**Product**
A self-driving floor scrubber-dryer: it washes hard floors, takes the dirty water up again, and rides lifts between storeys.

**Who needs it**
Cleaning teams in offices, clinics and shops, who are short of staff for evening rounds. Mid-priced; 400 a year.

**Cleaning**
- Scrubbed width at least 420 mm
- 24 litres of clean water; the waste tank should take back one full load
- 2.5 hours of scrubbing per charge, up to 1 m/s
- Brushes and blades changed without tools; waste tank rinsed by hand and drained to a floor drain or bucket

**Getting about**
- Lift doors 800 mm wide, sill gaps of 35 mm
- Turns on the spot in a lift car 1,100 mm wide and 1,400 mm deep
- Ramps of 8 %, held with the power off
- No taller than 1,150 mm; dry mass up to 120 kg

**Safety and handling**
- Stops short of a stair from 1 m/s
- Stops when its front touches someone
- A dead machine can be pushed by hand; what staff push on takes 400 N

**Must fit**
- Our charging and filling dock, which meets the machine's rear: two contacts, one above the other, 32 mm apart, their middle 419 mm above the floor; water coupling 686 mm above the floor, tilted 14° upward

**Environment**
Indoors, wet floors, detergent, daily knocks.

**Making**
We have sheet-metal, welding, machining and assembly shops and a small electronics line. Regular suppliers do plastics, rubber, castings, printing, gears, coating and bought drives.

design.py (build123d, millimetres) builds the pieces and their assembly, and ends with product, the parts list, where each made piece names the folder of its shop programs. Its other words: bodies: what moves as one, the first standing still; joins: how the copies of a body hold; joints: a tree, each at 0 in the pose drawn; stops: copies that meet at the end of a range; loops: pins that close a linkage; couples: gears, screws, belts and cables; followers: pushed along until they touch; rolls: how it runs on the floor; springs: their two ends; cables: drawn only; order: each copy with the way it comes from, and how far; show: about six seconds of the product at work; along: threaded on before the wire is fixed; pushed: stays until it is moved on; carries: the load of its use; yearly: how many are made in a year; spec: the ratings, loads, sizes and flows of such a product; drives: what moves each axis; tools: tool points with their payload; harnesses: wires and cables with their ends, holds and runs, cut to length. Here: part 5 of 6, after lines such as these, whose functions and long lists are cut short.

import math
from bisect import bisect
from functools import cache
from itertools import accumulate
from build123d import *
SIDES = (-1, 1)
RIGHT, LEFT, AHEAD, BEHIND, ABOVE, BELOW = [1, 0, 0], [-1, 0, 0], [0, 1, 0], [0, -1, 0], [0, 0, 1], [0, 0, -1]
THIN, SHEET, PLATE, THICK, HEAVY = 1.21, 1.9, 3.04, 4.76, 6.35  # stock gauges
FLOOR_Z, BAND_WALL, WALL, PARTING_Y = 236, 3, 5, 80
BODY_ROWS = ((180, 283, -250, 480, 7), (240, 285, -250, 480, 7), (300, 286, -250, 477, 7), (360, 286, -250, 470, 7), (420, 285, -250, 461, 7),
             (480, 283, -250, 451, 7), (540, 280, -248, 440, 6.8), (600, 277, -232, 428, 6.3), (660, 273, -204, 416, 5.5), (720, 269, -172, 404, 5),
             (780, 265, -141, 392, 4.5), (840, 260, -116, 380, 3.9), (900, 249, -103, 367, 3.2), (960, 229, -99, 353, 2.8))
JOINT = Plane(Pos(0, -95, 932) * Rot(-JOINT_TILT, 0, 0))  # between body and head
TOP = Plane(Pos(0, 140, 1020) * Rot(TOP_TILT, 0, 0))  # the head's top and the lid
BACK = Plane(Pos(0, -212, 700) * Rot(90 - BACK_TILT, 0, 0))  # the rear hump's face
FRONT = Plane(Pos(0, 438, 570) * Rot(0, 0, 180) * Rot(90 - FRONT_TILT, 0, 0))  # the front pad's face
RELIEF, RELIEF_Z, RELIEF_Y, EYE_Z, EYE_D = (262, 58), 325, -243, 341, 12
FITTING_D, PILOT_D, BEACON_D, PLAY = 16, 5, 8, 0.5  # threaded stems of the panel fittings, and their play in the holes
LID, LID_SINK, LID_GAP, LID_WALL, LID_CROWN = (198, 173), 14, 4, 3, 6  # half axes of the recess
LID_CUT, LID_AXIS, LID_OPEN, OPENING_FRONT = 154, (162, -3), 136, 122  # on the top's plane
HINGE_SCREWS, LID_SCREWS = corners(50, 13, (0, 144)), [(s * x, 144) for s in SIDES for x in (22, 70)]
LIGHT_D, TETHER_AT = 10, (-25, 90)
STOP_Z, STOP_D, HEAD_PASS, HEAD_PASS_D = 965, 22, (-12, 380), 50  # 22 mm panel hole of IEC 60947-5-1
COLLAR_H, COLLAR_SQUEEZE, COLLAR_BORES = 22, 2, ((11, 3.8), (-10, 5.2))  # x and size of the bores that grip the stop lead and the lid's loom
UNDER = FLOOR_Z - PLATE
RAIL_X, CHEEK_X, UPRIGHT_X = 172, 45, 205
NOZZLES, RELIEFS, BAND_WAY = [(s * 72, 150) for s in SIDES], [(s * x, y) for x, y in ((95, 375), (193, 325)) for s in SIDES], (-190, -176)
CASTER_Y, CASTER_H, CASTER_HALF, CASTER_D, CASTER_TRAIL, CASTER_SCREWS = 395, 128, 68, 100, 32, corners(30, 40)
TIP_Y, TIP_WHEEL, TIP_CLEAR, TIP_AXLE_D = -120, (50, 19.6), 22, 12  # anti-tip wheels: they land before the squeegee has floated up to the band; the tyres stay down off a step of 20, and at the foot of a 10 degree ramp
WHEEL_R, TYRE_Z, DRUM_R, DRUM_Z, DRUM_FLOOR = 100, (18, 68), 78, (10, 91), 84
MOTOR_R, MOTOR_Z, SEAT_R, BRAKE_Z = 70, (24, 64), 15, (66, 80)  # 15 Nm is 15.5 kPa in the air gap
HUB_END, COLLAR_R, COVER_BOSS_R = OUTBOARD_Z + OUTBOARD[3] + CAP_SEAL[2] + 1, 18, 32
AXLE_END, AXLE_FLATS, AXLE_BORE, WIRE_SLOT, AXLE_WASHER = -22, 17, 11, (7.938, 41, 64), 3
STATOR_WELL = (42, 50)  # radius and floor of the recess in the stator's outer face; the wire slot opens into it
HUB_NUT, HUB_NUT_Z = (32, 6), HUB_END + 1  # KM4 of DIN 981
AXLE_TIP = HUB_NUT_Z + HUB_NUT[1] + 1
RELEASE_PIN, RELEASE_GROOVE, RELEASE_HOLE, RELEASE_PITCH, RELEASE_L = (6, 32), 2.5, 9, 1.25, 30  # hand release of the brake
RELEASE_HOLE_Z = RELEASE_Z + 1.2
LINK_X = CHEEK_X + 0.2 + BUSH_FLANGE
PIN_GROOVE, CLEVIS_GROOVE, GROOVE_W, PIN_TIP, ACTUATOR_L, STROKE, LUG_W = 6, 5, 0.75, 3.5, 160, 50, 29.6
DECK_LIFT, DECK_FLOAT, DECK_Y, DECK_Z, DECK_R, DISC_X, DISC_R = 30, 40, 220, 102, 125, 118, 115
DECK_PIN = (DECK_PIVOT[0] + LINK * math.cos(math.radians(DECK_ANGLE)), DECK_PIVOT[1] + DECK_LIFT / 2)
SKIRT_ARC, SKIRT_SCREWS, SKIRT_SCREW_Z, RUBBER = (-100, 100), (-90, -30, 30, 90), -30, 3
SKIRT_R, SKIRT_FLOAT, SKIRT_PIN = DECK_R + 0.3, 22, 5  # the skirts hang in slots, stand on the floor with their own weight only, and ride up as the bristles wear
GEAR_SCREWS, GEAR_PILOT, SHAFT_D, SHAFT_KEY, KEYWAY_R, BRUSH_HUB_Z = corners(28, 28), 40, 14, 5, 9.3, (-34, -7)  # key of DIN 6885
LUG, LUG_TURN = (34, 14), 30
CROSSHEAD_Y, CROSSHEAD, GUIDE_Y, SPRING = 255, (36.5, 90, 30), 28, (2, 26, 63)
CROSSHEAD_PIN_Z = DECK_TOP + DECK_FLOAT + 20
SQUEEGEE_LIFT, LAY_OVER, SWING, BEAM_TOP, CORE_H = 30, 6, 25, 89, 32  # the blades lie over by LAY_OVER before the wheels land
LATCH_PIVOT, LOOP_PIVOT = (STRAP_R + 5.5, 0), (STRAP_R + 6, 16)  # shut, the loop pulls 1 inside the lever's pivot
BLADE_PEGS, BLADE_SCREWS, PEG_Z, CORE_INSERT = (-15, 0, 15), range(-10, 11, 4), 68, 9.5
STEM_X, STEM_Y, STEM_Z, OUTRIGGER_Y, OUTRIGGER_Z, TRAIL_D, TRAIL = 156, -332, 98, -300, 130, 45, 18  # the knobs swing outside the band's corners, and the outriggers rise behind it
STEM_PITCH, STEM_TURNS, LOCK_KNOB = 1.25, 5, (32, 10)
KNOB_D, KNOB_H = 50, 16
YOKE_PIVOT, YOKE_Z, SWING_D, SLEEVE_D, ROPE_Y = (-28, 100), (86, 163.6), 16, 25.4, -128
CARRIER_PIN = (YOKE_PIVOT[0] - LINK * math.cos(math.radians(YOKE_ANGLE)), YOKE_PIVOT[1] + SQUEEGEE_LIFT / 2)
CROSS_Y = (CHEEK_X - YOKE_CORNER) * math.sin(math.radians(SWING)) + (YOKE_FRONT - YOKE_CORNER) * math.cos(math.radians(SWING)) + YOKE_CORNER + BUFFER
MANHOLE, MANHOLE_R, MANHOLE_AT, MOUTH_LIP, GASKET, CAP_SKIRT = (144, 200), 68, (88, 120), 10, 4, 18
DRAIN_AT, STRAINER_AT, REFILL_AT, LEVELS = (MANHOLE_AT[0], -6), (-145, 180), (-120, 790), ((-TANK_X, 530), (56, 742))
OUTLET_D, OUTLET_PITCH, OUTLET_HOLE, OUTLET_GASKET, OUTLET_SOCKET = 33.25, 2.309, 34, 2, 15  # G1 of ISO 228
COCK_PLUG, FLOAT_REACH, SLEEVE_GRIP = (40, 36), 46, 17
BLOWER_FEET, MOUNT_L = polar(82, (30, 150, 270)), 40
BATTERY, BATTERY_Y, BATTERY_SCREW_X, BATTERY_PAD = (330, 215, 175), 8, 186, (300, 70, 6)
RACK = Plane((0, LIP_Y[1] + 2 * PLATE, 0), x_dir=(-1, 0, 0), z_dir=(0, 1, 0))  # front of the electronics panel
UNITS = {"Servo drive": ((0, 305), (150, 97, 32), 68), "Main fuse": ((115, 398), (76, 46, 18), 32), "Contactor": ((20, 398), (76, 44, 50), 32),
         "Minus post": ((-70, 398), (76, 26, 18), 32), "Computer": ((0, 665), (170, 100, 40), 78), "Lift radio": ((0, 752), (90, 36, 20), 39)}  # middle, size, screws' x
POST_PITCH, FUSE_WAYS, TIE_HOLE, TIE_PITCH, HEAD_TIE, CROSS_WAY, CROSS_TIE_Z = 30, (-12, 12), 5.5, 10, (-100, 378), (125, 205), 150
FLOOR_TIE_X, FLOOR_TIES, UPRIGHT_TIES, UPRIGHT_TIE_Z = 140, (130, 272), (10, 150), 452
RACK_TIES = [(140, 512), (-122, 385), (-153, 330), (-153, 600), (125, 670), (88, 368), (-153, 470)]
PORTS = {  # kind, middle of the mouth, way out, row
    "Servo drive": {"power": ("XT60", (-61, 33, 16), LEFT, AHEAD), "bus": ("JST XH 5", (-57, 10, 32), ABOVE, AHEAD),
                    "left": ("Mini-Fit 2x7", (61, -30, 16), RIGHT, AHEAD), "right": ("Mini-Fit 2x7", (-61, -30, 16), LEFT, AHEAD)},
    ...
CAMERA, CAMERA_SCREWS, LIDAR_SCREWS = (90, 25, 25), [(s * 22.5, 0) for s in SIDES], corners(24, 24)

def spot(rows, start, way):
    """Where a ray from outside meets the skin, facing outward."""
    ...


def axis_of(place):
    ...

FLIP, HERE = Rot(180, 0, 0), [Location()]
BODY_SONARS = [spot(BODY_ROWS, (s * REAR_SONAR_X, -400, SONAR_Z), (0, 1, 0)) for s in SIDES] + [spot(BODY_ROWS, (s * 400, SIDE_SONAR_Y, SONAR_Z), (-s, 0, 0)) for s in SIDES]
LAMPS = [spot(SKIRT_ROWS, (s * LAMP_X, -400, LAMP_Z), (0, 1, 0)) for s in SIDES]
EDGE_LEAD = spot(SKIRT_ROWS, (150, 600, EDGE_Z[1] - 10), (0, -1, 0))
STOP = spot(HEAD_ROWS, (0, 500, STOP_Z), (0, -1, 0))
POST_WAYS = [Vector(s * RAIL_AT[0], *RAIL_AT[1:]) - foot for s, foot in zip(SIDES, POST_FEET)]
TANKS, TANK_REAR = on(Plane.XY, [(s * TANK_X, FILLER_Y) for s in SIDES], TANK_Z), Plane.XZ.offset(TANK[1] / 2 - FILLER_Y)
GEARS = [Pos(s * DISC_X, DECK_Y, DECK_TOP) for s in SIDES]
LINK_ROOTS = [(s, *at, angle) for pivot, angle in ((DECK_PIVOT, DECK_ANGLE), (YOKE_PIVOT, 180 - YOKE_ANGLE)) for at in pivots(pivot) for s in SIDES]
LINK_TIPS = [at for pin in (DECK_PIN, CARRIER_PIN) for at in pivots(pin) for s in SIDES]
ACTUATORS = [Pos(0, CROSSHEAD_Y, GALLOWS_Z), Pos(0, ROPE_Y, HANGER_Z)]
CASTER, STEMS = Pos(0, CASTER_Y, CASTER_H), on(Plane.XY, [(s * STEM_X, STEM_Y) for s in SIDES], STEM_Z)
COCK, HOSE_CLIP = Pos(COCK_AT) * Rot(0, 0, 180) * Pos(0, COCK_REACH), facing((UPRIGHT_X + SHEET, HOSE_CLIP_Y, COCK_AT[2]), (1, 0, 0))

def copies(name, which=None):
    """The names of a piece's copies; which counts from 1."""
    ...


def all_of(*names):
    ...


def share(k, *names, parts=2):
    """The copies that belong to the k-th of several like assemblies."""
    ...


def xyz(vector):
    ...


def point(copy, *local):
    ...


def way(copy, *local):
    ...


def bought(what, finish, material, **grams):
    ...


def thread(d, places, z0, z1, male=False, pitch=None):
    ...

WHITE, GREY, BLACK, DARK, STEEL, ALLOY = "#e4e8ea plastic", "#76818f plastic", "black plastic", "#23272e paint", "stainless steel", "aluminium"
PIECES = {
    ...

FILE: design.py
    **bought("rubber mount 20 x 40, M5 female at both ends", "black rubber", "rubber NR", Blower_mount=22), **bought("plug cock DN25 with hose tail 32", BLACK, "PP", Drain_cock=45, Cock_plug=20),
    **bought("flanged elbow G1 female with hose tail 32", GREY, "PVC", Drain_elbow=36), **bought("flat gasket G1", "black rubber", "rubber EPDM", Drain_seal=2), **bought("flanged waste outlet G1", STEEL, STEEL, Drain_outlet=62),
    **bought("lipped edge seal for a 5 wall, ring of 635", "black rubber", "rubber EPDM", Manhole_seal=68), **bought("tank seal for 20 fitting, 7 wall", "black rubber", "rubber EPDM", Switch_seal=5),
    **bought("pipe seal 120 for a 140 hole", "black rubber", "rubber EPDM", Neck_seal=45), **bought("worm-drive hose clamp 32 to 50", STEEL, STEEL, Hose_clamp=14), **bought("spring clip for 38 hose", BLACK, "PA6", Hose_clip=4),
    **bought("push-in bulkhead elbow M16 for 8 tube", WHITE, "PP", Refill_union=10), **bought("push-in bulkhead outlet M16 for 8 tube, with face seal", WHITE, "PP", Spill_fitting=5),
    **bought("drain hose 30 x 38, 420 long", "black rubber", "rubber EPDM", Drain_hose=205), **bought("tank strainer with shut-off cock", "#bcd6e8 plastic", "PP", Strainer=60),
    **bought("push-in tank elbow for 8 tube, with float shut-off", WHITE, "PP", Refill_inlet=22), **bought("side-entry float switch", BLACK, "PP", Level_switch=18),
    **bought("diaphragm pump 24 V 20 W, 1 l/min", BLACK, "PA6", Pump=480), **bought("solenoid valve 24 V 5 W with two outlets", BLACK, "PA6", Water_valve=130),
    **bought("LiFePO4 battery 25.6 V 60 Ah with BMS protection and thermistor", "#27456e plastic", "ABS", Battery=15000),
    **bought("two-channel servo drive 24 V, 2 x 15 A, CANopen, with brake outputs, limit and brake monitor inputs", "black paint", ALLOY, Servo_drive=430), **bought("two-way MIDI fuse holder with fuses of 20 A and 30 A", BLACK, "PA6", Main_fuse=90),
    **bought("contactor 80 A, coil 24 V 4 W", BLACK, "PA6", Contactor=260), **bought("insulated bus post 100 A", BLACK, "PA6", Minus_post=55),
    **bought("fanless navigation computer 24 V 35 W with inertial sensor", "#3a3d42 paint", ALLOY, Computer=850), **bought("lift call radio, USB 5 V 1 W", BLACK, "ABS", Lift_radio=60),
    **bought("2D lidar, power over Ethernet, 24 V 4 W", BLACK, "PC", Lidar=170), **bought("depth camera, USB 5 V 3 W", ALLOY, ALLOY, Camera=72),
    **bought("ultrasonic sensor 16, 5 V 0.1 W", "#8d969c plastic", "ABS", Sonar=8), **bought("key switch 16, 24 V 4 A", "chrome", "zinc", Key_switch=35), **bought("panel LED 5, 24 V 0.2 W", "#aeb6ba plastic", "PC", Pilot_lamp=1),
    **bought("infrared dock receiver 5 V 0.1 W", WHITE, "PC", Dock_eye=4), **bought("infrared dock beacon 5 V 0.2 W", BLACK, "PC", Dock_beacon=4), **bought("push button 16", BLACK, "PA6", Reset_button=12),
    **bought("emergency stop button 22, two NC contacts 24 V 3 A", "#c0281e plastic", "PA6", Stop_button=45), **bought("speaker 66, 8 ohm 3 W", BLACK, "steel", Speaker=70),
    **bought("oval LED marker lamp 24 V 1 W", "#8794a3 plastic", "ABS", Lamp=14), **bought("oval LED marker lamp 24 V 1 W", "#f2f6fa plastic", "PC", Lamp_lens=2),
    **bought("LED status bar 24 V 1 W", "#a9cdea plastic", "PC", Status_light=5), **bought("self-sealing refill coupling", BLACK, "acetal (POM)", Refill_port=30),
    **bought("panel touch screen 9 inch, USB 5 V 6 W", BLACK, "ABS", Screen=520), **bought("panel touch screen 9 inch, USB 5 V 6 W", "#7f98b3 plastic", "glass", Screen_glass=58),
    **bought("torque hinge 2.5 Nm", "black paint", "zinc", Hinge_base=75, Hinge_leaf=90), **bought("safety contact edge 50 x 25, hollow, 18 of overtravel, 8k2 end resistor, self-adhesive", "black rubber", "rubber EPDM", Safety_edge=420),
    **bought("knurled locking ring M16 x 1", BLACK, "PA6", Panel_nut=1), **bought("knurled locking ring M22 x 1.5", BLACK, "PA6", Stop_nut=2),
    **bought("knurled locking ring M12 x 1", BLACK, "PA6", Eye_nut=1), **bought("swaged eye 10 for 3 rope", STEEL, STEEL, Tether_eye=5), **bought("cable tie post M4", BLACK, "PA6", Tie_mount=1),
}
THREADS = {"Gearmotor": thread(6, GEAR_SCREWS, 0, 12), "Gearmotor shaft": thread(6, HERE, BRUSH_HUB_Z[0] + 1, -17), "Guide screw": thread(6, HERE, 0, -9.5, True),
           "Roller screw": thread(6, HERE, 0, -9.5, True), "Nozzle": thread(6, HERE, 0, -5, True), "Swing buffer": thread(4, HERE, 0, -10, True), "Trail stem": thread(8, HERE, 2, 60, True),
           "Knob": thread(8, HERE, 0, KNOB_H), "Blower mount": thread(5, HERE, 0, 8) + thread(5, HERE, MOUNT_L, MOUNT_L - 8), "Camera": thread(3, CAMERA_SCREWS, 0, 6),
           "Hinge leaf": thread(4, LID_SCREWS, -LID_WALL, -LID_WALL - 4), "Tie mount": thread(4, HERE, 0, 7), "Swing pin": thread(12, HERE, -2, -18, True),
           "Axle": thread(20, HERE, AXLE_END, -3, True, 1.5) + thread(20, HERE, AXLE_TIP, HUB_END, True, 1) + thread(8, HERE, AXLE_TIP, RELEASE_HOLE_Z), "Hub nut": thread(20, HERE, 0, HUB_NUT[1], False, 1),
           **dict.fromkeys(("Key switch", "Reset button", "Sonar", "Cliff sensor"), thread(FITTING_D, HERE, -2, -16, True, 1)),
           **dict.fromkeys(("Spill fitting", "Refill union"), thread(FITTING_D, HERE, -1, -12, True, 1)), "Body insert": thread(6, HERE, 0, -WALL - 1.5), "Small insert": thread(5, HERE, 0, -WALL - 1.5),
           "Door screw": thread(5, HERE, 0, -10, True), "Lock knob": thread(8, HERE, 0, LOCK_KNOB[1]), "Release knob": thread(8, HERE, 0, RELEASE_L, True), "Tip axle": thread(10, HERE, -2, -16, True),
           "Drain outlet": thread(OUTLET_D, HERE, -2, OUTLET_SOCKET - 2, True, OUTLET_PITCH), "Drain elbow": thread(OUTLET_D, HERE, OUTLET_GASKET, OUTLET_SOCKET, False, OUTLET_PITCH), "Riser clip": thread(4, HERE, 0, 10),
           "Skirt screw": thread(4, HERE, 0, -4, True), "Blade screw": thread(5, HERE, 0, -16, True), "Core insert": thread(5, HERE, 0, -CORE_INSERT), "Lamp": thread(FITTING_D, HERE, -1, -10, True, 1),
           "Panel nut": thread(FITTING_D, HERE, 0, 5, False, 1), "Dock eye": thread(EYE_D, HERE, -2, -10, True, 1), "Eye nut": thread(EYE_D, HERE, 0, 4, False, 1),
           "Pilot lamp": thread(PILOT_D, HERE, -2, -11, True, 0.5), "Dock beacon": thread(BEACON_D, HERE, -12, -24, True, 1), "Refill port": thread(STOP_D, HERE, -12, -25, True, 1.5),
           "Stop button": thread(STOP_D, HERE, -2, -18, True, 1.5), "Stop nut": thread(STOP_D, HERE, 0, 7, False, 1.5), "Status light": thread(LIGHT_D, HERE, -2, -13, True, 1)}
for name, listed in THREADS.items():
    PIECES[name]["threads"] = listed

HAND = {1: "left", 2: "right"}
FRAME_PARTS = all_of("Pivot bracket", "Caster bracket", "Cross member", "Link hanger", "Side rail", "Caster gusset", "Battery tray", "Gallows", "Dock bracket", "Left upright", "Right upright")
BODIES = {
    "frame": ["Floor plate-1"], "caster fork": ["Caster fork-1"], "caster wheel": ["Caster wheel-1"],
    **{f"{HAND[k]} wheel": share(k, "Hub drum", "Hub cover", "Tyre", "Rotor", "Brake disc", "Disc screw", "Gauge plug", "Encoder ring", "Hub seal", "Cap seal", "Hub screw", "Inboard outer ring", "Outboard outer ring") for k in HAND},
    **{f"link {k}": share(k, "Link", "Link bush", parts=8) for k in range(1, 9)},
    "deck": all_of("Deck plate", "Deck cheek", "Deck rim", "Skirt screw", "Gearmotor", "Gearmotor screw", "Deck spring", "Guide screw", "Guide nut", "Nozzle") + share(2, "Link pin", "Link clip", parts=4),
    "crosshead": ["Crosshead-1", "Clevis pin-2", "Clevis clip-2"], "deck actuator": ["Actuator case-1"], "deck rod": ["Actuator rod-1"], "squeegee rod": ["Actuator rod-2", "Rope fork-1", "Clevis pin-3", "Clevis clip-3"],
    **{f"{HAND[k]} brush": share(k, "Gearmotor shaft", "Brush hub", "Drive plate", "Brush hub screw", "Brush") for k in HAND}, **{f"{HAND[k]} skirt": share(k, "Skirt strip", "Skirt") for k in HAND},
    "yoke": all_of("Yoke", "Yoke sleeve", "Swing bush") + share(3, "Link pin", "Link clip", parts=4),
    "squeegee": all_of("Carrier plate", "Carrier cheek", "Spigot", "Squeegee beam", "Beam wall", "Front blade", "Inner plate", "Blade peg", "Rear blade", "Long strap", "Short strap", "Latch", "Latch keeper",
                       "Strap peg", "Core insert", "Blade screw", "Beam screw", "Knob stud", "Outrigger", "Roller screw") + share(4, "Link pin", "Link clip", parts=4) + ["Knob-1", "Knob-2", "Hose cuff-1", "Rope stop-1"],
    **{f"{HAND[k]} trail stem": [f"Trail stem-{k}", f"Stem nut-{k}", f"Knob-{2 + k}"] for k in HAND}, **{name.lower(): [f"{name}-1"] for name in ("Latch lever", "Latch loop", "Cock plug")},
    **{f"{HAND[k]} {name.lower()}": [f"{name}-{k}"] for k in HAND for name in ("Trail fork", "Trail wheel", "End roller", "Lock knob", "Tip wheel", "Release knob")},
    "lid": all_of("Lid", "Hinge leaf", "Lid screw", "Screen", "Screen glass", "Status light", "Tether eye", "Light nut"),
}


def join(how, host, *guests):
    return [[guest, host, how] for guest in guests]


CLINCHED = {"Left upright-1": copies("Clinch nut")[:2], "Right upright-1": copies("Clinch nut")[2:4], "Panel strap-1": copies("Standoff")[9:13],
            "Floor plate-1": copies("Clinch nut")[4:8] + copies("Small clinch nut")[:10] + copies("Standoff")[13:],
            "Electronics panel-1": copies("Clinch nut")[8:10] + copies("Small clinch nut")[10:] + copies("Standoff")[:9], "Shelf-1": copies("Clinch nut")[10:] + copies("Blower stud")}
JOINS = [
    *join("weld", "Floor plate-1", *FRAME_PARTS), *join("weld", "Cross member-1", *all_of("Side rail", "Link hanger")),  # MIG fillets
    *[row for k in HAND for row in join("weld", f"Caster gusset-{k}", "Caster bracket-1", f"Side rail-{k}") + join("weld", f"Side rail-{k}", "Bumper bar-1", f"Cliff bracket-{k}")],
    *join("weld", "Deck plate-1", *all_of("Deck cheek", "Deck rim")), *join("weld", "Carrier plate-1", *all_of("Carrier cheek", "Spigot")),  # TIG fillets
    *join("weld", "Yoke-1", "Yoke sleeve-1"), *join("weld", "Handle brace-1", *copies("Post wedge")), *join("weld", "Shelf-1", *copies("Actuator ear")),
    *join("weld", "Short strap-1", "Latch-1"), *join("weld", "Long strap-1", "Latch keeper-1"),  # spot welds
    *[row for k in HAND for row in (
        *join("glue", f"Axle-{k}", *share(k, "Stator", "Brake")),  # retaining compound; the keys take the torque
        *join("press", f"Hub drum-{k}", *share(k, "Outboard outer ring", "Cap seal")),
        *join("glue", f"Hub drum-{k}", *share(k, "Rotor", "Tyre")), *join("press", f"Hub cover-{k}", *share(k, "Inboard outer ring", "Hub seal")), *join("glue", f"Hub cover-{k}", f"Encoder ring-{k}"),
        *join("weld", f"Brush hub-{k}", f"Drive plate-{k}"))],
    *[row for k in range(1, 9) for row in join("press", f"Link-{k}", *share(k, "Link bush", parts=8))],
    *join("press", "Yoke sleeve-1", *copies("Swing bush")), *join("press", "Inner plate-1", *all_of("Blade peg", "Strap peg", "Core insert")),

    # Rubber that is stretched over a spigot, or squeezed round it
    *join("press", "Spigot-1", "Hose cuff-1"), *join("press", "Inlet elbow-1", "Hose cuff-2", "Pipe seal-2"), *join("press", "Standpipe-1", "Pipe seal-1", *copies("Blower sleeve")),
    *join("press", "Clean tank-1", "Vented cap-1", *copies("Tank seal")), *join("press", "Waste tank-1", *all_of("Switch seal", "Pipe seal")),
    *[[fitting, seal, "press"] for fitting, seal in zip(all_of("Strainer", "Refill inlet", "Level switch"), all_of("Tank seal", "Switch seal"))],
    *join("press", "Drain hose-1", "Drain elbow-1", "Drain cock-1"), *join("clamp", "Drain hose-1", *copies("Hose clamp")),
    *join("press", "Blower-1", "Exhaust hose-1"), *join("press", "Head-1", *all_of("Neck seal", "Manhole seal", "Cable collar")), *join("press", "Float head-1", "Blower sleeve-2"),
    *[row for k in HAND for row in join("press", f"Post seal-{k}", f"Post-{k}", f"Post neck-{k}")],

    *join("press", "Pane seal-1", "Rear window-1", "Body-1"), *join("press", "Inlet elbow-1", "Debris basket-1"), *join("snap", "Riser clip-1", "Inlet elbow-1"), *join("rests", "Waste tank-1", "Cap gasket-1"),
    *[row for strap in copies("Tank strap") for row in join("tie", strap, "Clean tank-1", "Waste tank-1")],

    # Nuts, studs and standoffs are clinched into their sheet, and the knurled inserts are set with heat
    *[row for sheet, fasteners in CLINCHED.items() for row in join("press", sheet, *fasteners)],
    *join("press", "Body-1", *copies("Body insert"), *copies("Small insert")[:12]), *join("press", "Head-1", *copies("Small insert")[12:]),

    *join("glue", "Front cover-1", *all_of("Front window", "Speaker")), *join("glue", "Lid-1", "Screen-1", "Status light-1"), *join("glue", "Camera-3", "Rear window-1"),  # adhesive film, which also seals
    *join("glue", "Screen-1", "Screen glass-1"), *join("glue", "Front band-1", "Safety edge-1"), *join("glue", "Battery strap-1", "Battery pad-1"),
    *join("glue", "Tank cap-1", "Cap gasket-1"), *join("glue", "Shelf-1", "Tank chock-1"), *[[f"Skirt strip-{k}", f"Skirt-{k}", "glue"] for k in HAND],  # contact adhesive
    *join("glue", "Handle rail-1", *copies("Grip")),  # epoxy
]


def joint(name, base, moves, at, axis=RIGHT, kind="hinge", **more):
    return {"name": name, "type": kind, "on": base, "moves": moves, "at": xyz(at), "axis": axis, **more}


JOINTS = [
    *[joint(f"{HAND[k]} wheel", "frame", f"{HAND[k]} wheel", point(f"Tyre-{k}", 0, 0, sum(TYRE_Z) / 2)) for k in HAND],
    joint("caster swivel", "frame", "caster fork", CASTER.position, ABOVE), joint("caster wheel", "caster fork", "caster wheel", point("Caster wheel-1", 0, 0, 0)),
    joint("squeegee swing", "frame", "yoke", (0, 0, sum(YOKE_Z) / 2), ABOVE, range=[-SWING, SWING], holds_by="load"),  # it trails
    *[joint(f"link {k}", "frame" if k < 5 else "yoke", f"link {k}", (s * LINK_X, y, z)) for k, (s, y, z, _) in enumerate(LINK_ROOTS, 1)],
    joint("deck pivot", "link 1", "deck", (-LINK_X, *DECK_PIN)), joint("deck float", "deck", "crosshead", point("Crosshead-1", 0, 0, 0), BELOW, "slide", range=[0, DECK_FLOAT]),
    joint("actuator pivot", "frame", "deck actuator", ACTUATORS[0].position), joint("deck lift", "deck actuator", "deck rod", point("Actuator rod-1", 0, 0, -120), BELOW, "slide", range=[0, STROKE]),  # the brushes land at DECK_LIFT; the rest loads the springs
    *[joint(f"{HAND[k]} brush", "deck", f"{HAND[k]} brush", GEARS[k - 1].position, ABOVE) for k in HAND],
    *[joint(f"{HAND[k]} skirt", "deck", f"{HAND[k]} skirt", point(f"Skirt-{k}", SKIRT_R, 0, SKIRT_SCREW_Z), ABOVE, "slide", range=[0, SKIRT_FLOAT], holds_by="load") for k in HAND],  # the floor lifts them
    joint("carrier pivot", "link 5", "squeegee", (-LINK_X, *CARRIER_PIN)), joint("squeegee lift", "frame", "squeegee rod", point("Actuator rod-2", 0, 0, -120), BELOW, "slide", range=[0, STROKE]),
    *[row for k, hand in HAND.items() for row in (
        joint(f"{hand} tip wheel", "frame", f"{hand} tip wheel", point(f"Tip wheel-{k}", 0, 0, TIP_WHEEL[1] / 2)),
        joint(f"{hand} brake release", "frame", f"{hand} release knob", point(f"Release knob-{k}", 0, 0, 10), way(f"Axle-{k}", *BELOW), "screw", pitch=RELEASE_PITCH, range=[0, 360]),
        joint(f"{hand} trail height", "squeegee", f"{hand} trail stem", point(f"Outrigger-{k}", 0, STEM_Y, OUTRIGGER_Z), ABOVE, "screw", pitch=STEM_PITCH, range=[-360 * STEM_TURNS, 360 * STEM_TURNS],
              after={f"{hand} trail lock": -360 * STEM_TURNS}, holds_by=[f"Lock knob-{k}", f"Outrigger-{k}"]),
        joint(f"{hand} trail lock", f"{hand} trail stem", f"{hand} lock knob", point(f"Lock knob-{k}", 0, 0, 0), ABOVE, "screw", pitch=STEM_PITCH, range=[-360 * STEM_TURNS, 0]),
        joint(f"{hand} trail swivel", f"{hand} trail stem", f"{hand} trail fork", STEMS[k - 1].position, ABOVE), joint(f"{hand} trail wheel", f"{hand} trail fork", f"{hand} trail wheel", point(f"Trail wheel-{k}", 0, 0, 0)),
        joint(f"{hand} end roller", "squeegee", f"{hand} end roller", point(f"End roller-{k}", 0, 0, 0), ABOVE))],
    joint("latch", "squeegee", "latch lever", point("Latch-1", *LATCH_PIVOT, 0), BELOW, range=[0, 90], holds_by=["Latch loop-1", "Latch keeper-1"]),
    joint("latch loop", "latch lever", "latch loop", point("Latch-1", *LOOP_PIVOT, 0), ABOVE, range=[-5, 120]),
    joint("drain cock", "frame", "cock plug", COCK.position, ABOVE, range=[0, 90], holds_by=["Drain cock-1", "Cock plug-1"]),
    joint("lid", "frame", "lid", point("Lid-1", 0, *LID_AXIS), LEFT, range=[0, LID_OPEN], holds_by=["Hinge base-1", "Hinge leaf-1"]),
]
LOOPS = [{"between": [f"link {k}", "deck" if k < 5 else "squeegee"], "at": [LINK_ROOTS[k - 1][0] * LINK_X, *LINK_TIPS[k - 1]], "axis": RIGHT} for k in (2, 3, 4, 6, 7, 8)]
LOOPS.append({"between": ["deck rod", "crosshead"], "at": [0, CROSSHEAD_Y, CROSSHEAD_PIN_Z], "axis": RIGHT})


def put(what, side=None, travel=60, **more):
    return {"put": [what] if isinstance(what, str) else what, **({"from": xyz(side), "travel": travel} if side else {}), **more}


def axial(names, travel=40, sign=1):
    """Steps that bring each copy in along its own z axis; those that come from one side go in together."""
    sides = {}
    for name in [names] if isinstance(names, str) else names:
        sides.setdefault(tuple(way(name, 0, 0, sign)), []).append(name)
    return [put(together, side, travel) for side, together in sides.items()]


def aside(name, first, *steps):
    return {"group": name, "steps": [put(first), *steps]}


def from_within(names, middle, out, clear=12):
    """Steps for copies that go into a shell's wall from inside: each leaves against its z axis, goes to a point, and from there out."""
    return [put(name, path=[way(name, 0, 0, -clear), xyz(Vector(middle) - Vector(point(name, 0, 0, -clear))), out]) for name in names]


def hub_steps(k):
    """The drum is let down over the stator along a 20 pilot bar in the axle's M8 thread, which centres its bearing before the magnets pull. It goes home at any angle."""
    out, inward = way(f"Axle-{k}", 0, 0, 1), way(f"Axle-{k}", 0, 0, -1)
    return [aside(f"drum {k}", f"Hub drum-{k}", put(share(k, "Outboard inner ring", "Outboard outer ring"), inward, 100), put(f"Brake disc-{k}", inward, 90), *axial(share(k, "Disc screw"), 90),
                  put(f"Rotor-{k}", inward, 80), put(f"Tyre-{k}", out, 100)),
            aside(f"cover {k}", f"Hub cover-{k}", put(share(k, "Inboard inner ring", "Inboard outer ring"), out), put(f"Hub seal-{k}", inward), put(f"Encoder ring-{k}", out)),
            aside(f"hub {k}", f"Axle-{k}", put(f"Axle key-{2 * k - 1}", BEHIND, 20), put(f"Stator-{k}", out, 100), put(f"Axle key-{2 * k}", BEHIND, 20), put(f"Brake-{k}", out),
                  put(f"Release pin-{k}", path=[way(f"Axle-{k}", 0, 0, RELEASE_GROOVE + 0.1), way(f"Axle-{k}", 100, 0, 0)]), put(f"Hub shim-{k}", out), put(f"@drum {k}", out, 110), put(f"@cover {k}", inward),
                  *axial(share(k, "Hub screw")), *[put(f"{name}-{k}", out) for name in ("Seal sleeve", "Cap seal", "Hub nut", "Release knob")], *axial(f"Gauge plug-{k}")),
            put(f"@hub {k}", out, 130), *axial(f"Axle washer-{k}", 25), *axial(f"Axle nut-{k}", 25)]

def pin_steps(k):
    return [put(share(k, "Link pin", parts=4), LEFT, 110), put(share(k, "Link clip", parts=4), BEHIND, 14)]


def link_steps(first):
    return [step for k in range(first, first + 4) for step in (aside(f"link {k}", f"Link-{k}", *axial(share(k, "Link bush", parts=8), 20, -1)), put(f"@link {k}", LEFT if k % 2 else RIGHT, 20))]


ORDER = [
    put("Floor plate-1"), put(CLINCHED["Floor plate-1"], BELOW, 20), *[put(name, BELOW if k < 9 else ABOVE) for k, name in enumerate(FRAME_PARTS)],
    put("Bumper bar-1", BELOW), put("Cliff bracket-1", LEFT), put("Cliff bracket-2", RIGHT),
    put(copies("Clinch nut")[:4], BELOW, 20), *axial(copies("Grommet")[:7] + copies("Strain relief"), 20), *axial(copies("Swing buffer"), 20), *axial(copies("Small nut")[:2], 20),
    put(all_of("Caster plate", "Caster fork", "Caster wheel"), BELOW), *axial(copies("Caster screw")), *axial(copies("Caster nut"), 20),
    *axial(copies("Tip wheel")), *axial(copies("Tip axle")), *axial(copies("Tip nut"), 20), *axial(copies("Cliff sensor")), *axial(copies("Panel nut", (13, 14, 18, 19)), 25),
    *axial(all_of("Refill union", "Hose clip") + ["Spill fitting-2"]), *axial(copies("Panel nut")[14:16] + ["Mount screw-4"], 30), *axial("Small nut-7", 20),

    aside("carrier", "Carrier plate-1", put("Spigot-1", ABOVE), put(copies("Carrier cheek"), ABOVE), *axial("Hose cuff-1")),
    *link_steps(5)[::2],
    aside("yoke", "Yoke-1", put("Yoke sleeve-1", BEHIND), *axial(copies("Swing bush"), 20, -1), *link_steps(5)[1::2], *pin_steps(3), put("@carrier", BEHIND), *pin_steps(4)),
    put("@yoke", BELOW, 120), put("Swing pin-1", BELOW, 110), put("Swing nut-1", ABOVE, 20),

    *link_steps(1)[::2], *[aside(f"driver {k}", f"Brush hub-{k}", put(f"Drive plate-{k}", BELOW)) for k in HAND],
    aside("deck", "Deck plate-1", put(copies("Deck cheek"), ABOVE), put(copies("Deck rim"), BELOW), *link_steps(1)[1::2], *pin_steps(2),
          *[put(f"{name}-{k}", side, 150) for name in ("Skirt", "Skirt strip") for k, side in ((1, LEFT), (2, RIGHT))], *axial(copies("Skirt screw"), 20),
          put(copies("Deck spring"), ABOVE), put("Crosshead-1", ABOVE, 110), put(copies("Guide screw"), ABOVE, 110), *axial(copies("Guide nut"), 20), put(copies("Nozzle"), ABOVE),
          put(["Actuator case-1", "Actuator rod-1"], ABOVE), put("Clevis pin-2", LEFT, 45), put("Clevis clip-2", AHEAD, 14),
          *[put(share(k, "Gearmotor", "Gearmotor shaft"), ABOVE) for k in HAND], *axial(copies("Gearmotor screw")), put("@driver 1", BELOW), put("@driver 2", BELOW), *axial(copies("Brush hub screw"))),
    put("@deck", BELOW, 160), *pin_steps(1), put("Clevis pin-1", path=[[-45, 0, 0], [0, 0, 200]]), put("Clevis clip-1", AHEAD, 14),
    *hub_steps(1), *hub_steps(2),

    put(["Pump-1", "Water valve-1", "Battery-1"], ABOVE, 260), *axial(copies("Pump screw")), aside("battery strap", "Battery strap-1", put("Battery pad-1", BELOW, 200)),
    put("@battery strap", ABOVE, 260), *axial(copies("Battery screw")),
    put("Sensor board-2", ABOVE), *axial(copies("Board screw")[13:]),
    aside("contacts", "Dock block-1", *axial(copies("Dock bar")), *axial(copies("Bar sleeve"), 20, -1), *axial(copies("Bar screw"))), put("@contacts", BEHIND), *axial(copies("Dock screw")),

    aside("clean tank", "Clean tank-1", *axial(copies("Tank seal")), *axial(["Strainer-1", "Refill inlet-1", "Level switch-1"], 70)),
    aside("waste tank", "Waste tank-1", *axial(all_of("Pipe seal", "Switch seal")), put("Standpipe-1", BELOW, 330),
          *[put(names, path=[[0, 0, SLEEVE_GRIP + 0.5], [0, -55, 0], [0, 0, 260]]) for names in ("Blower sleeve-2", all_of("Float head", "Float ball"))], *axial("Level switch-2", 140)),
    aside("tanks", "Shelf-1", put(copies("Actuator ear"), BEHIND), *axial(copies("Clinch nut")[10:], 20), put(copies("Blower stud"), ABOVE, 20), put(copies("Blower mount"), BELOW),
          put("Tank chock-1", ABOVE), put("Riser clip-1", BEHIND), *axial("Mount screw-5"), put("@clean tank", ABOVE, 120), put("Tank pad-1", RIGHT), put("@waste tank", ABOVE, 120),
          put("Drain outlet-1", path=[[0, 0, 50], [0, MANHOLE_AT[1] - DRAIN_AT[1], 0], [0, 0, 470]]), put("Drain seal-1", BELOW), put("Drain elbow-1", BELOW),
          put("Inlet elbow-1", BEHIND, 140), *axial("Hose cuff-2"), put("Blower sleeve-1", BELOW), put("Blower-1", BELOW), *axial(copies("Blower screw")), put("Exhaust hose-1", BELOW),
          put(["Actuator case-2", "Actuator rod-2"], BELOW), *axial("Hanger bolt-1", 50), *axial("Hanger nut-1", 20),
          put("Rope fork-1", BELOW), put("Clevis pin-3", LEFT, 45), put("Clevis clip-3", AHEAD, 14)),
    put("@tanks", ABOVE, 300), put("Rope stop-1", BELOW), put(copies("Tank strap"), ABOVE, 400), *axial(copies("Shelf screw")),
    aside("drain", "Drain hose-1", *axial("Hose clamp-1", 30, -1)), put("@drain", way("Drain elbow-1", *BEHIND), 200),

    aside("panel", "Electronics panel-1", put(CLINCHED["Electronics panel-1"], BEHIND, 20), *axial(copies("Grommet")[7:], 20)), put("@panel", AHEAD, 200), *axial(copies("Panel screw")),
    *axial("Servo drive-1"), *axial(copies("Unit screw")[:2]), put("Lidar-1", ABOVE), *axial(copies("Lidar screw")),
    *axial(all_of(*UNITS, "Control board")[1:]), *axial(copies("Unit screw")[2:] + copies("Board screw")[:9]),
    aside("mast", "Camera mast-1", *axial(copies("Camera")[:2]), *axial(copies("Camera screw")[:4], 15)), put("@mast", AHEAD), *axial(copies("Mast screw")),

    aside("rear band", "Rear band-1", *[put(share(k, "Lamp", "Lamp lens"), axis_of(LAMPS[k - 1])) for k in HAND], *axial(copies("Panel nut")[8:10], 15)), put("@rear band", BEHIND),
    put("Left band-1", LEFT), put("Right band-1", RIGHT), *axial(["Sonar-5", "Sonar-6"]), *axial(copies("Panel nut")[6:8], 20), put("Front band-1", AHEAD, 300), put("Safety edge-1", AHEAD, 220),

    aside("handle", "Handle rail-1", *axial(copies("Grip"))), aside("brace", "Handle brace-1", *axial(copies("Post wedge"), 30, -1)),
    *[aside(f"post {k}", f"Post-{k}", *axial(f"Post seal-{k}"), *axial(f"Post neck-{k}", 150)) for k in HAND],
    aside("pane", "Rear window-1", put("Pane seal-1", AHEAD)), aside("rear camera", "Camera bracket-1", *axial("Camera-3"), *axial(copies("Camera screw")[4:]), put("@pane", BEHIND)),
    aside("strap", "Panel strap-1", *axial(copies("Standoff")[9:13], 20, -1), *axial("Sensor board-1"), *axial(copies("Board screw")[9:13])),
    aside("head", "Head-1", *from_within(copies("Small insert")[12:], (0, 140, 960), [0, 0, 150]),
          put("Spill fitting-1", path=[xyz(JOINT.z_dir * 30), [0, -150, 20], [0, 0, 150]]), *axial("Panel nut-17", 30), *axial("Stop button-1", 50), put("Stop nut-1", path=[xyz(axis_of(STOP) * -120), [0, 0, 120]]), put(["Cable collar-1", "Rope stop-2"], -JOINT.z_dir),
          put("Tie mount-3", path=[[0, 0, 30], [0, -100, 0], [0, 0, 150]]), *axial("Mount screw-3"),
          put("Hinge backing-1", path=[xyz(TOP.z_dir * -3), xyz(TOP.y_dir * -90), [0, 0, 100]]), put(all_of("Hinge base", "Hinge leaf"), TOP.z_dir), *axial(copies("Hinge screw"))),
    aside("body", "Body-1", *from_within(copies("Body insert") + copies("Small insert")[:12], (0, 100, 400), [0, 0, -250]),
          *axial(copies("Brace screw")), *axial(copies("Brace washer"), 20, -1), put("@brace", path=[xyz(BACK.z_dir * -200), [0, 0, -650]]), *axial(copies("Brace nut"), 20),
          *axial(all_of("Key switch", "Pilot lamp", "Dock eye", "Reset button", "Left shoulder", "Right shoulder", "Rear panel") + copies("Tie mount", HAND) + copies("Sonar")[:4]),
          *axial(all_of("Shoulder washer", "Pocket plate") + copies("Mount screw", HAND)), *axial(copies("Shoulder screw")),
          *[put(f"@post {k}", way(f"Post-{k}", *ABOVE)) for k in HAND], put("@handle", POST_WAYS[0] + POST_WAYS[1]), *axial(all_of("Handle washer", "Eye nut", "Pilot nut") + copies("Panel nut")[:4], 30),
          *[put(f"Panel nut-{4 + k}", path=[xyz(axis_of(BODY_SONARS[1 + k]) * -100), [0, 0, -250]]) for k in HAND], *axial(copies("Handle bolt"), 185),
          put("@rear camera", path=[[0, 7, 0], [0, 80, -30]]), *axial(copies("Neck screw")), *axial(copies("Small nut")[2:6], 20),
          put("@strap", -BACK.z_dir), *axial(all_of("Pocket screw", "Refill port", "Dock beacon"), 60), *axial(["Stop nut-2", "Beacon nut-1"]), put("@head", JOINT.z_dir), *axial(copies("Head screw"))),
    put("@body", path=[[0, 0, 25], [0, -6, 0], [0, 0, 725]]), *axial(copies("Body screw")), put("Neck seal-1", ABOVE, 150), put("Manhole seal-1", path=[[0, 0, 64], [-30, 0, 0], [0, 0, 120]]),
    put("Debris basket-1", path=[[0, 24, 0], [0, 0, 340]]), aside("cap", "Tank cap-1", put("Cap gasket-1", BELOW)), put("@cap", ABOVE, 120), put("Vented cap-1", ABOVE, 120),
    *[put(names, path=[[0, -30, 0], [150, 0, 0]]) for names in ("Hose clamp-2", all_of("Drain cock", "Cock plug"))], put("Left door-1", LEFT), put("Right door-1", RIGHT), *axial(copies("Door screw")), put("Lidar window-1", AHEAD, 200),
    aside("lid", "Lid-1", put(all_of("Screen", "Screen glass"), TOP.z_dir), *axial("Status light-1"), *axial("Tether eye-1"), *axial("Light nut-1")),
    put("@lid", TOP.z_dir), *axial(copies("Lid screw")),
    aside("front", "Front cover-1", put(all_of("Front window", "Speaker"), -FRONT.z_dir), *axial(["Sonar-7", "Sonar-8"]), *axial(copies("Panel nut")[10:12], 20)), put("@front", FRONT.z_dir), *axial(copies("Cover screw")),

    aside("core", "Inner plate-1", *axial(all_of("Blade peg", "Core insert")), put("Rear blade-1", BEHIND)),
    aside("long strap", "Long strap-1", put("Latch keeper-1", BEHIND)),
    aside("blade strap", "Short strap-1", put(all_of("Latch", "Latch lever", "Latch loop"), BEHIND), put("@long strap", path=[way("Latch-1", 0, 3, 0), way("Latch-1", -150, 0, 0)])),
    *[aside(f"trail {k}", share(k, "Trail stem", "Trail fork", "Trail wheel"), put(f"Lock knob-{k}", ABOVE)) for k in HAND],
    aside("squeegee", "Squeegee beam-1", *axial(copies("Knob stud")), put("@core", BELOW), put("@blade strap", BEHIND), *axial(copies("Strap peg")),
          put(all_of("Outrigger", "End roller"), ABOVE), *axial(all_of("Beam screw", "Roller screw")), put("@trail 1", BELOW), put("@trail 2", BELOW), put(copies("Stem nut"), ABOVE), put(copies("Knob"), ABOVE),
          *[put(name, path=[[0, 5, 0], [0, 0, -60]]) for name in all_of("Front blade", "Beam wall")], *axial(copies("Blade screw"))),
    put("@squeegee", BEHIND, 160),
    *[put(f"Brush-{k}", BELOW, 12, turn={"at": xyz(GEARS[k - 1].position), "axis": ABOVE, "angle": s * LUG_TURN}) for k, s in zip(HAND, SIDES)],
]


# ---------------------------------------------------------------- wiring and water tubes
# Battery, 25.6 V, 39 A at most > two-way fuse holder. Its 20 A way > AWG12 > contactor > servo drive > hub motors and brakes, 16 A.
# Its 30 A way > 6 mm2 > control board, 23 A: 4 A through the key switch to the computer and, by 0.5 A each, to the stop chain and the two sensor boards; through the motor relay, 10 A each to
# both brushes and the blower, and 5 A to the actuators and, by 1.5 A, to pump and valve. The key or either contact of the stop button drops both the contactor and the motor relay.
# The safety edge drops them for 2 seconds, and bars forward travel at the drive while it is pressed. Near anything that lidar, cameras or sonars see, the robot slows to 0.1 m/s, which the edge's overtravel takes.
# Dock > 20 A > ideal diode > battery: the bars are dead off the dock, and a flat pack charges with the key off.
# The computer feeds cameras, screen and radio by USB, and the lidar by Ethernet. The sensor boards make 5 V for the sonars.

def pin(ref, board="Control board-1", **more):
    return {"board": board, "ref": ref, **more}


def end(copy, at, out, by="lead", row=None, **more):
    """An end in its piece's own frame."""
    return {"on": copy, "by": by, "at": point(copy, *at), "out": way(copy, *Vector(out).normalized()), **({"row": way(copy, *row)} if row else {}), **more}


def tail(copy, depth):
    return end(copy, (0, 0, -depth), BELOW)


def port(name, key, k=1, **more):
    by, at, out, row = PORTS[name][key]
    return end(f"{name}-{k}", at, out, by, row, **more)


def post(name, side, out, under=0, y=0):
    return end(f"{name}-1", (side * POST_PITCH / 2, y, UNITS[name][1][2] + 3 + under), out, "ring M5", ABOVE)


def fore(x, z, off=0):
    """A point in front of the electronics panel."""
    return [x, RACK.origin.Y + off, z]


def fork(at, along):
    return {"at": at, "along": along}


def tie(copy, at, along, **more):
    return {"tie": copy, "at": xyz(at), "along": along, **more}


def tape(copy, at, along, **more):
    return {"by": "tape", "on": copy, "at": xyz(at), "along": xyz(along), **more}


def panel_tie(k, r, **more):
    return tie("Electronics panel-1", RACK.from_local_coords((*RACK_TIES[k], r)), ABOVE, **more)


def collar(k, **more):
    return {"by": "Cable collar-1", "at": point("Cable collar-1", COLLAR_BORES[k][0], 0, (COLLAR_H - WALL) / 2), "along": way("Cable collar-1", *BELOW), **more}


def wall_tape(start, toward, r, upright=False):
    place = spot(BODY_ROWS, start, toward)
    return tape("Body-1", (place * Pos(0, 0, -WALL - r)).position, Plane(place).y_dir if upright else Plane(place).x_dir)


def run(*via, **more):
    """Ends and holds in turn, with the points between them."""
    return {"via": list(via), **more}


def twin(plug, unit, plus, minus, size, amps, pins=(1, 2)):
    return [[plus, f"{plug}.{pins[0]}", f"{unit}.1", f"{size} red", amps], [minus, f"{plug}.{pins[1]}", f"{unit}.2", f"{size} black", amps]]


def sensor(plug, unit, signal):
    return [[net, f"{plug}.{k}", f"{unit}.{k}", f"AWG26 {colour}", 0.02] for k, (net, colour) in enumerate((("+5V", "red"), (signal, "white"), ("GND", "black")), 1)]


def bus(a, b, supply, amps, *more):
    cores = ((supply, "red"), ("GND", "black"), ("CANH", "white"), ("CANL", "blue"), *more)
    return [{"kind": f"{len(cores)}x0.34 twisted-pair cable", "d": 5.6 if more else 4.8, "from": a, "to": b,
             "cores": [[net, str(k), str(k), colour, amps if k < 3 else 0.05] for k, (net, colour) in enumerate(cores, 1)]}]


def harness(name, after, ends, holds, runs, wires=(), cables=()):
    """Puts the free lengths of CUTS into the runs, one after each end or hold but a run's last."""
    cuts = iter(CUTS.get(name, ()))
    runs = [{**r, "via": [item for k, stop in enumerate(r["via"], 1) for item in ([stop, next(cuts, 0)] if isinstance(stop, str) and k < len(r["via"]) else [stop])]} for r in runs]
    return {"name": name, "after": after, "ends": ends, "holds": holds, "runs": runs, "wires": list(wires), "cables": list(cables)}


def cord(name, after, kind, d, a, b, *via, amps=None, **holds):
    """A ready-made cable, or a tube."""
    return harness(name, after, {"a": a, "b": b}, holds, [run("a", *via, "b")], cables=[{"kind": kind, "d": d, "from": "a", "to": "b", **({"amps": amps} if amps else {})}])


def wheel_loom(k, s):
    axle, hand = f"Axle-{k}", HAND[k]
    motor = [(net, "AWG16 PTFE " + colour, 8.3) for net, colour in zip("UVW", ("yellow", "green", "blue"))]
    motor += [(net, "AWG28 PTFE " + colour, 0.02) for net, colour in zip(("+5V", "0V", "HU", "HV", "HW", "A", "B"), ("red", "black", "yellow", "green", "blue", "white", "grey"))]
    return harness(f"{hand.title()} wheel", f"Brake-{k}",
                   {"drive": port("Servo drive", hand, fitted_in_place=True, keyed="by side", after="Servo drive-1"), "motor": end(f"Stator-{k}", (0, STATOR_WELL[0] - 8, STATOR_WELL[1] + 5), BEHIND),
                    "brake": end(f"Brake-{k}", (0, STATOR_WELL[0] - 10, BRAKE_Z[0]), (0, -1, -0.8))},
                   {"slot": fork(point(axle, 0, SEAT_R + 3, STATOR_WELL[1] + 5), way(axle, 0, -1, -0.3)),
                    "potting": {"by": "glue", "on": axle, "at": point(axle, 0, 1.5, AXLE_END + 6), "along": RIGHT}, "c": tie("Cross member-1", (s * CROSS_WAY[0], CROSS_Y - 2.8, CROSS_TIE_Z), ABOVE, after=f"@hub {k}"),
                    **{f"t{n}": tie("Floor plate-1", (s * FLOOR_TIE_X, y, UNDER - 2.8), AHEAD, after=f"@hub {k}") for n, y in enumerate(FLOOR_TIES)}},
                   [run("motor", "slot"), run("brake", "slot"), run("slot", point(axle, 0, 5, 49), point(axle, 0, 0, 34), "potting"),
                    run("potting", [s * 130, 18, 110], "c", [s * 125, 24, 190], [s * CROSS_WAY[0], CROSS_Y, CROSS_WAY[1]], "t0", "t1", [s * 140, 328, 217], [s * 138, 343, FLOOR_Z], [s * 120, 325, 272], "drive", cover="braid")],
                   [[net, f"drive.{n}", f"motor.{n}", size, amps] for n, (net, size, amps) in enumerate(motor, 1)] + twin("drive", "brake", "BRAKE+", "BRAKE-", "AWG24 PTFE", 0.5, (11, 12))
                   + [[net, f"drive.{10 + n}", f"brake.{n}", "AWG28 PTFE orange", 0.01] for n, net in ((3, "APPLIED"), (4, "APPLIED_COM"))])


def brush_lead(k, s):
    """The right motor's leads are crossed in its plug, so that the discs turn against each other."""
    nets, pins = [f"{HAND[k].upper()}_{pole}" for pole in "PN"][::-s], (2, 1)[::-s]
    return harness(f"{HAND[k].title()} brush", "Control board-1", {"plug": pin(f"J{2 + k}", keyed="by side"), "motor": end(f"Gearmotor-{k}", (-s * 12, 0, 78), (-s, 0, 0))},
                   {"gland": {"by": f"Strain relief-{k}", "at": point(f"Strain relief-{k}", 0, 0, 0), "along": ABOVE}},
                   [run("motor", [s * 74, 255, 188], [s * 74, 320, 188], [s * 92, 368, 208], "gland", fore(s * 70, 400, 80), fore(s * 35, 460, 65), "plug", cover="braid")],
                   twin("plug", "motor", *nets, "AWG16 silicone", 6, pins))


def cliff_lead(k, s):
    return harness(f"{HAND[k].title()} cliff lead", "Control board-1", {"plug": pin(("J20", "J8")[k - 1], keyed="by side"), "eye": tail(f"Cliff sensor-{k}", 22)},
                   {"gland": {"by": f"Strain relief-{2 + k}", "at": point(f"Strain relief-{2 + k}", 0, 0, 0), "along": ABOVE}, "panel": tape("Electronics panel-1", fore(s * 161, 420, 1.4), ABOVE)},
                   [run("eye", [s * 200, 335, 206], "gland", fore(s * 168, 300, 22), "panel", fore(s * 150, 480, 35), "plug")], sensor("plug", "eye", f"CLIFF{k}"))


def tube(name, after, d, a, b, *via, last={}, **holds):
    return cord(name, after, f"PU hose {d}x{d - 2}", d, end(*a, "fitting"), end(*b, "fitting", **last), *via, **holds)


CUTS = {  # free lengths, in the order of each harness's runs
    "Battery lead": [110, 100, 250], "Contactor link": [60], "Drive supply": [160, 85], "Board supply": [110, 155], "Coil lead": [90], "Drive bus": [205],
    "Computer bus": [145], "Left wheel": [16.5, 18.5, 82, 90, 170, 150, 190], "Right wheel": [16.5, 18.5, 82, 90, 170, 150, 190], "Left brush": [205, 290], "Right brush": [205, 290],
    "Chassis loom": [95, 70, 120, 103, 105, 43, 150, 145, 160, 125, 130, 140, 195, 120, 200, 205, 230], "Suction loom": [175, 140],
    "Level loom": [40, 39, 215, 45, 145, 190], "Band loom": [70, 70, 125, 125, 46, 115, 120, 118, 105, 90, 185, 105], "Edge lead": [166, 52, 235, 120],
    "Lidar lead": [235, 145, 140, 110], "Radio cable": [115], "Camera cable 1": [135], "Camera cable 2": [145],
    "Left body loom": [100, 90, 80, 45, 95, 145, 160, 170, 155, 80, 175, 52], "Right body loom": [90, 105, 75, 185, 145, 145, 145, 135, 220, 160, 185, 125, 230],
    "Pilot lead": [105], "Beacon lead": [160], "Camera cable 3": [140, 145, 230], "Stop lead": [72, 310, 150], "Lid loom": [41, 85, 130, 330, 130, 42, 150, 380],
    "Cover loom": [110, 180, 70, 120, 65, 85, 55], "Pump feed": [110], "Valve feed": [93], "Nozzle tube 1": [300], "Nozzle tube 2": [300],
    "Inlet tube": [445], "Refill tube": [450], "Spill tube": [340, 190, 240], "Left cliff lead": [75, 200, 140], "Right cliff lead": [75, 200, 145], "Rear cliff loom": [60, 125, 110, 120, 120, 125],
}
BODY_BOARD, FLOOR_BOARD, LATER = "Sensor board-1", "Sensor board-2", {"after": "@body"}
HARNESSES = [
    harness("Battery lead", "Main fuse-1", {"battery": port("Battery", "power"), "fuse": post("Main fuse", 1, BEHIND), "minus": post("Minus post", 1, (0.6, -0.8, 0))}, {"y": fork([-120, 250, 350], AHEAD)},
            [run("battery", "y", cover="braid"), run("y", fore(-128, 352), "fuse"), run("y", fore(-121, 348), fore(-90, 362, 24), fore(10, 365, 22), "minus")],
            [["BAT+", "battery.1", "fuse.1", "10 mm2 flex red", 39], ["GND", "battery.2", "minus.1", "10 mm2 flex black", 39]]),
    harness("Contactor link", "Main fuse-1", {"a": post("Main fuse", -1, LEFT, y=FUSE_WAYS[0]), "b": post("Contactor", 1, RIGHT)}, {}, [run("a", "b")], [["+24V", "a.1", "b.1", "AWG12 silicone red", 16]]),
    harness("Drive supply", "Main fuse-1", {"plug": port("Servo drive", "power", keyed="black housing"), "plus": post("Contactor", -1, (-1, -0.4, 0)), "minus": post("Minus post", -1, (-1, -1, 0))}, {},
            [run("plus", fore(85, 355, 50), fore(100, 340, 28), "plug"), run("minus", fore(108, 360, 18), "plug")],
            [["DRIVE+", "plus.1", "plug.2", "AWG12 silicone red", 16], ["GND", "minus.1", "plug.1", "AWG12 silicone black", 16]]),
    harness("Board supply", "Main fuse-1", {"plug": pin("J1"), "plus": post("Main fuse", -1, AHEAD, y=FUSE_WAYS[1]), "minus": post("Minus post", 1, (0.6, 0.8, 0), 1)}, {},
            [run("plus", fore(-95, 445, 36), fore(-72, 460, 48), "plug"), run("minus", fore(15, 430, 28), fore(-32, 452, 48), "plug")],
            [["+24V", "plus.1", "plug.2", "6 mm2 silicone red", 23], ["GND", "minus.1", "plug.1", "6 mm2 silicone black", 23]]),
    harness("Coil lead", "Contactor-1", {"plug": pin("J9"), "coil": end("Contactor-1", (-25, 8, 42), LEFT)}, {}, [run("coil", fore(22, 435, 46), "plug")], twin("plug", "coil", "STOP", "RETURN", "AWG22", 0.2)),
    harness("Drive bus", "Control board-1", {"a": pin("J13"), "b": port("Servo drive", "bus")}, {}, [run("a", fore(58, 440, 62), fore(57, 350, 68), "b")], cables=bus("a", "b", "+24S", 0.1, ("FORWARD", "grey"))),
    harness("Computer bus", "Computer-1", {"a": pin("J12"), "b": port("Computer", "bus")}, {}, [run("a", fore(80, 585, 55), fore(110, 612, 35), "b")], cables=bus("a", "b", "+24L", 2.2)),
    *[loom(k, s) for loom in (wheel_loom, brush_lead, cliff_lead) for k, s in zip(HAND, SIDES)],
    harness("Chassis loom", "Control board-1",
            {"dock": pin("J2"), "lift": pin("J6"), "water": pin("J7", keyed="red housing"), "bus": pin("J15"), "node": pin("J1", FLOOR_BOARD), "pump": end("Pump-1", (0, 20, 47), ABOVE), "valve": end("Water valve-1", (0, 12, 62), ABOVE),
             **{name: end(f"Actuator case-{k}", (-55, 0, -28), LEFT) for k, name in ((1, "deck"), (2, "squeegee"))},
             **{name: end(f"Bar screw-{k}", (0, 0, 0), LEFT, "ring M5", ABOVE) for k, name in ((3, "minus"), (4, "plus"))}},
            {"p": panel_tie(0, 4.5), "front": fork(fore(-135, 440, 14), AHEAD), "back": fork([-137, 272, 440], AHEAD), "low": panel_tie(5, -PLATE - 2.8), "rear": fork([-165, -130, 445], RIGHT),
             **{f"t{n}": tie("Left upright-1", (5 - UPRIGHT_X, y, UPRIGHT_TIE_Z), AHEAD) for n, y in enumerate(UPRIGHT_TIES)}},
            [run("lift", fore(-125, 555, 35), "p"), run("water", fore(-120, 530, 28), "p"), run("bus", fore(-115, 548, 48), fore(-138, 530, 18), "p"), run("p", fore(-138, 465, 34), "front", cover="tape"),
             run("dock", fore(-110, 450, 58), "front"), run("front", "back", [-180, 225, UPRIGHT_TIE_Z], "t1", "t0", [-195, -95, 446], "rear", cover="tape"),
             run("back", [-115, 252, 432], [-90, 280, 405], "low", cover="tape"), run("low", [-90, 265, 300], "deck"), run("low", [-100, 275, 325], [-140, 250, 310], "pump"), run("low", [-70, 250, 335], [-20, 190, 330], "valve"),
             run("rear", "squeegee"), run("rear", [-60, -175, 435], "plus"), run("rear", [-60, -175, 408], "minus"), run("rear", [-120, -160, 400], "node")],
            [["DOCK", "dock.2", "plus.1", "AWG14 silicone red", 15], ["GND", "dock.1", "minus.1", "AWG14 silicone black", 15], *twin("lift", "deck", "DECK_A", "DECK_B", "AWG22", 1),
             *twin("lift", "squeegee", "LIFT_A", "LIFT_B", "AWG22", 1, (3, 4)), *twin("water", "pump", "+24W", "PUMP_N", "AWG22", 0.8), *twin("water", "valve", "+24W", "VALVE_N", "AWG22", 0.2, (3, 4))], bus("bus", "node", "+24C>+24L", 0.2)),
    harness("Suction loom", "Control board-1", {"a": pin("J5"), "blower": end("Blower-1", (38, 0, -100), RIGHT)}, {"t": tape("Electronics panel-1", fore(150, 395, -PLATE - 2.6), ABOVE)},
            [run("a", fore(110, 450, 52), fore(135, 440, 0), [142, 280, 425], "t", [175, 250, 345], "blower", cover="braid")], twin("a", "blower", "BLOWER_P", "BLOWER_N", "AWG16", 8, (2, 1))),
    harness("Level loom", "Control board-1", {"a": pin("J10", FLOOR_BOARD, keyed="blue housing"), "b": pin("J11", FLOOR_BOARD), **{name: end(f"Level switch-{k}", (0, 0, 18), ABOVE) for k, name in ((1, "clean"), (2, "waste"))}},
            {"low": fork([-112, -128, 290], ABOVE), "high": fork([-100, -105, 495], ABOVE), "t": tape("Clean tank-1", TANK_REAR.from_local_coords((-60, 620, 1.2)), ABOVE)},
            [run("a", "low"), run("b", "low"), run("low", "high", cover="tape"), run("high", "clean"), run("high", "t", [20, -105, 715], "waste")],
            twin("a", "clean", "SWITCH1", "GND", "AWG26", 0.01) + twin("b", "waste", "SWITCH2", "GND", "AWG26", 0.01)),
    harness("Band loom", "Sonar-6",
            {**{f"s{k}": pin(f"J{1 + k}", FLOOR_BOARD, keyed="numbered") for k in HAND}, **{f"l{k}": pin(f"J{7 + k}", FLOOR_BOARD, keyed="numbered") for k in HAND},
             **{f"sonar{k}": tail(f"Sonar-{4 + k}", 17) for k in HAND}, **{f"lamp{k}": end(f"Lamp-{k}", (0, 0, -10), BELOW, "JST PH 2", RIGHT) for k in HAND}},
            {"over": fork([*BAND_WAY, 256], ABOVE), "under": fork([*BAND_WAY, 212], ABOVE), **{f"t{k}": tape("Floor plate-1", (115 * (k - 1), -212, UNDER - 2), RIGHT) for k in range(3)}},
            [*[run(f"s{k}", [-172, -188 + 8 * k, 278], "over") for k in HAND], *[run(f"l{k}", [-150, -172 + 6 * k, 292], "over") for k in HAND], run("over", "under", [-172, -206, 198], "t0", "t1", "t2", cover="tape"),
             run("under", [-215, -165, 178], "sonar1"), run("under", [-175, -205, 176], "lamp1"), run("t2", [172, -214, 205], [215, -195, 185], "sonar2", cover="sleeve"), run("t2", [158, -210, 200], "lamp2")],
            [wire for k in HAND for wire in sensor(f"s{k}", f"sonar{k}", f"SONAR{k}") + twin(f"l{k}", f"lamp{k}", "+24L", f"LAMP{k}_N", "AWG24", 0.05)]),
    harness("Rear cliff loom", "Sensor board-2",
            {**{f"p{k}": pin(f"J{3 + k}", FLOOR_BOARD, keyed="numbered") for k in HAND}, **{f"eye{k}": tail(f"Cliff sensor-{2 + k}", 22) for k in HAND}},
            {"l": tape("Left upright-1", (-UPRIGHT_X - SHEET - 1.8, -145, 290), AHEAD), **{f"t{k}": tape("Battery tray-1", (x, BATTERY_Y - BATTERY[1] / 2 - 2 * SHEET - 1.8, 251), RIGHT) for k, x in enumerate((-80, 35, 150))}},
            [run("eye1", [-214, -122, 282], "l", [-213, -163, 292], [-198, -176, 292], [-170, -165, 288], "p1", cover="sleeve"), run("eye2", [200, -122, 282], [172, -116, 258], "t2", "t1", "t0", [-125, -120, 285], "p2", cover="sleeve")],
            [wire for k in HAND for wire in sensor(f"p{k}", f"eye{k}", f"SONAR{2 + k}")]),
    harness("Edge lead", "Safety edge-1", {"plug": pin("J18", fitted_in_place=True), "edge": end("Safety edge-1", EDGE_LEAD.position, -axis_of(EDGE_LEAD))},
            {"t": tape("Floor plate-1", (148, 425, UNDER - 1.6), AHEAD), "g": tape("Caster gusset-2", (150, CASTER_Y, 198), AHEAD), "p": panel_tie(1, 1.6)},
            [run("edge", [148, 452, 125], [148, 452, 210], "t", "g", [146, 358, 212], [145, 349, FLOOR_Z], fore(130, 320, 15), "p", fore(114, 440, 12), fore(110, 468, 30), "plug", cover="sleeve")], twin("plug", "edge", "EDGE", "GND", "AWG26", 0.01)),
    cord("Lidar lead", "Computer-1", "Cat6 slim PoE cable", 4, end("Lidar-1", (14, -27.5, 12), (1, -0.3, 0)), port("Computer", "lidar"), [70, 352, 250], fore(140, 270, 62), fore(156, 300, 15), "low", "mid", "high", fore(140, 645, 14),
         amps=0.2, low=panel_tie(2, 2.2), mid=panel_tie(6, 2.2), high=panel_tie(3, 2.2)),
    cord("Radio cable", "Computer-1", "USB cable", 3.5, port("Lift radio", "usb"), port("Computer", "radio"), fore(115, 732, 16), amps=0.2),
    *[cord(f"Camera cable {k}", "@mast", "USB cable", 3.5, port("Camera", "side", k), port("Computer", f"camera {k}"), fore(-120, z, 48), amps=0.6) for k, z in ((1, 716), (2, 672))],
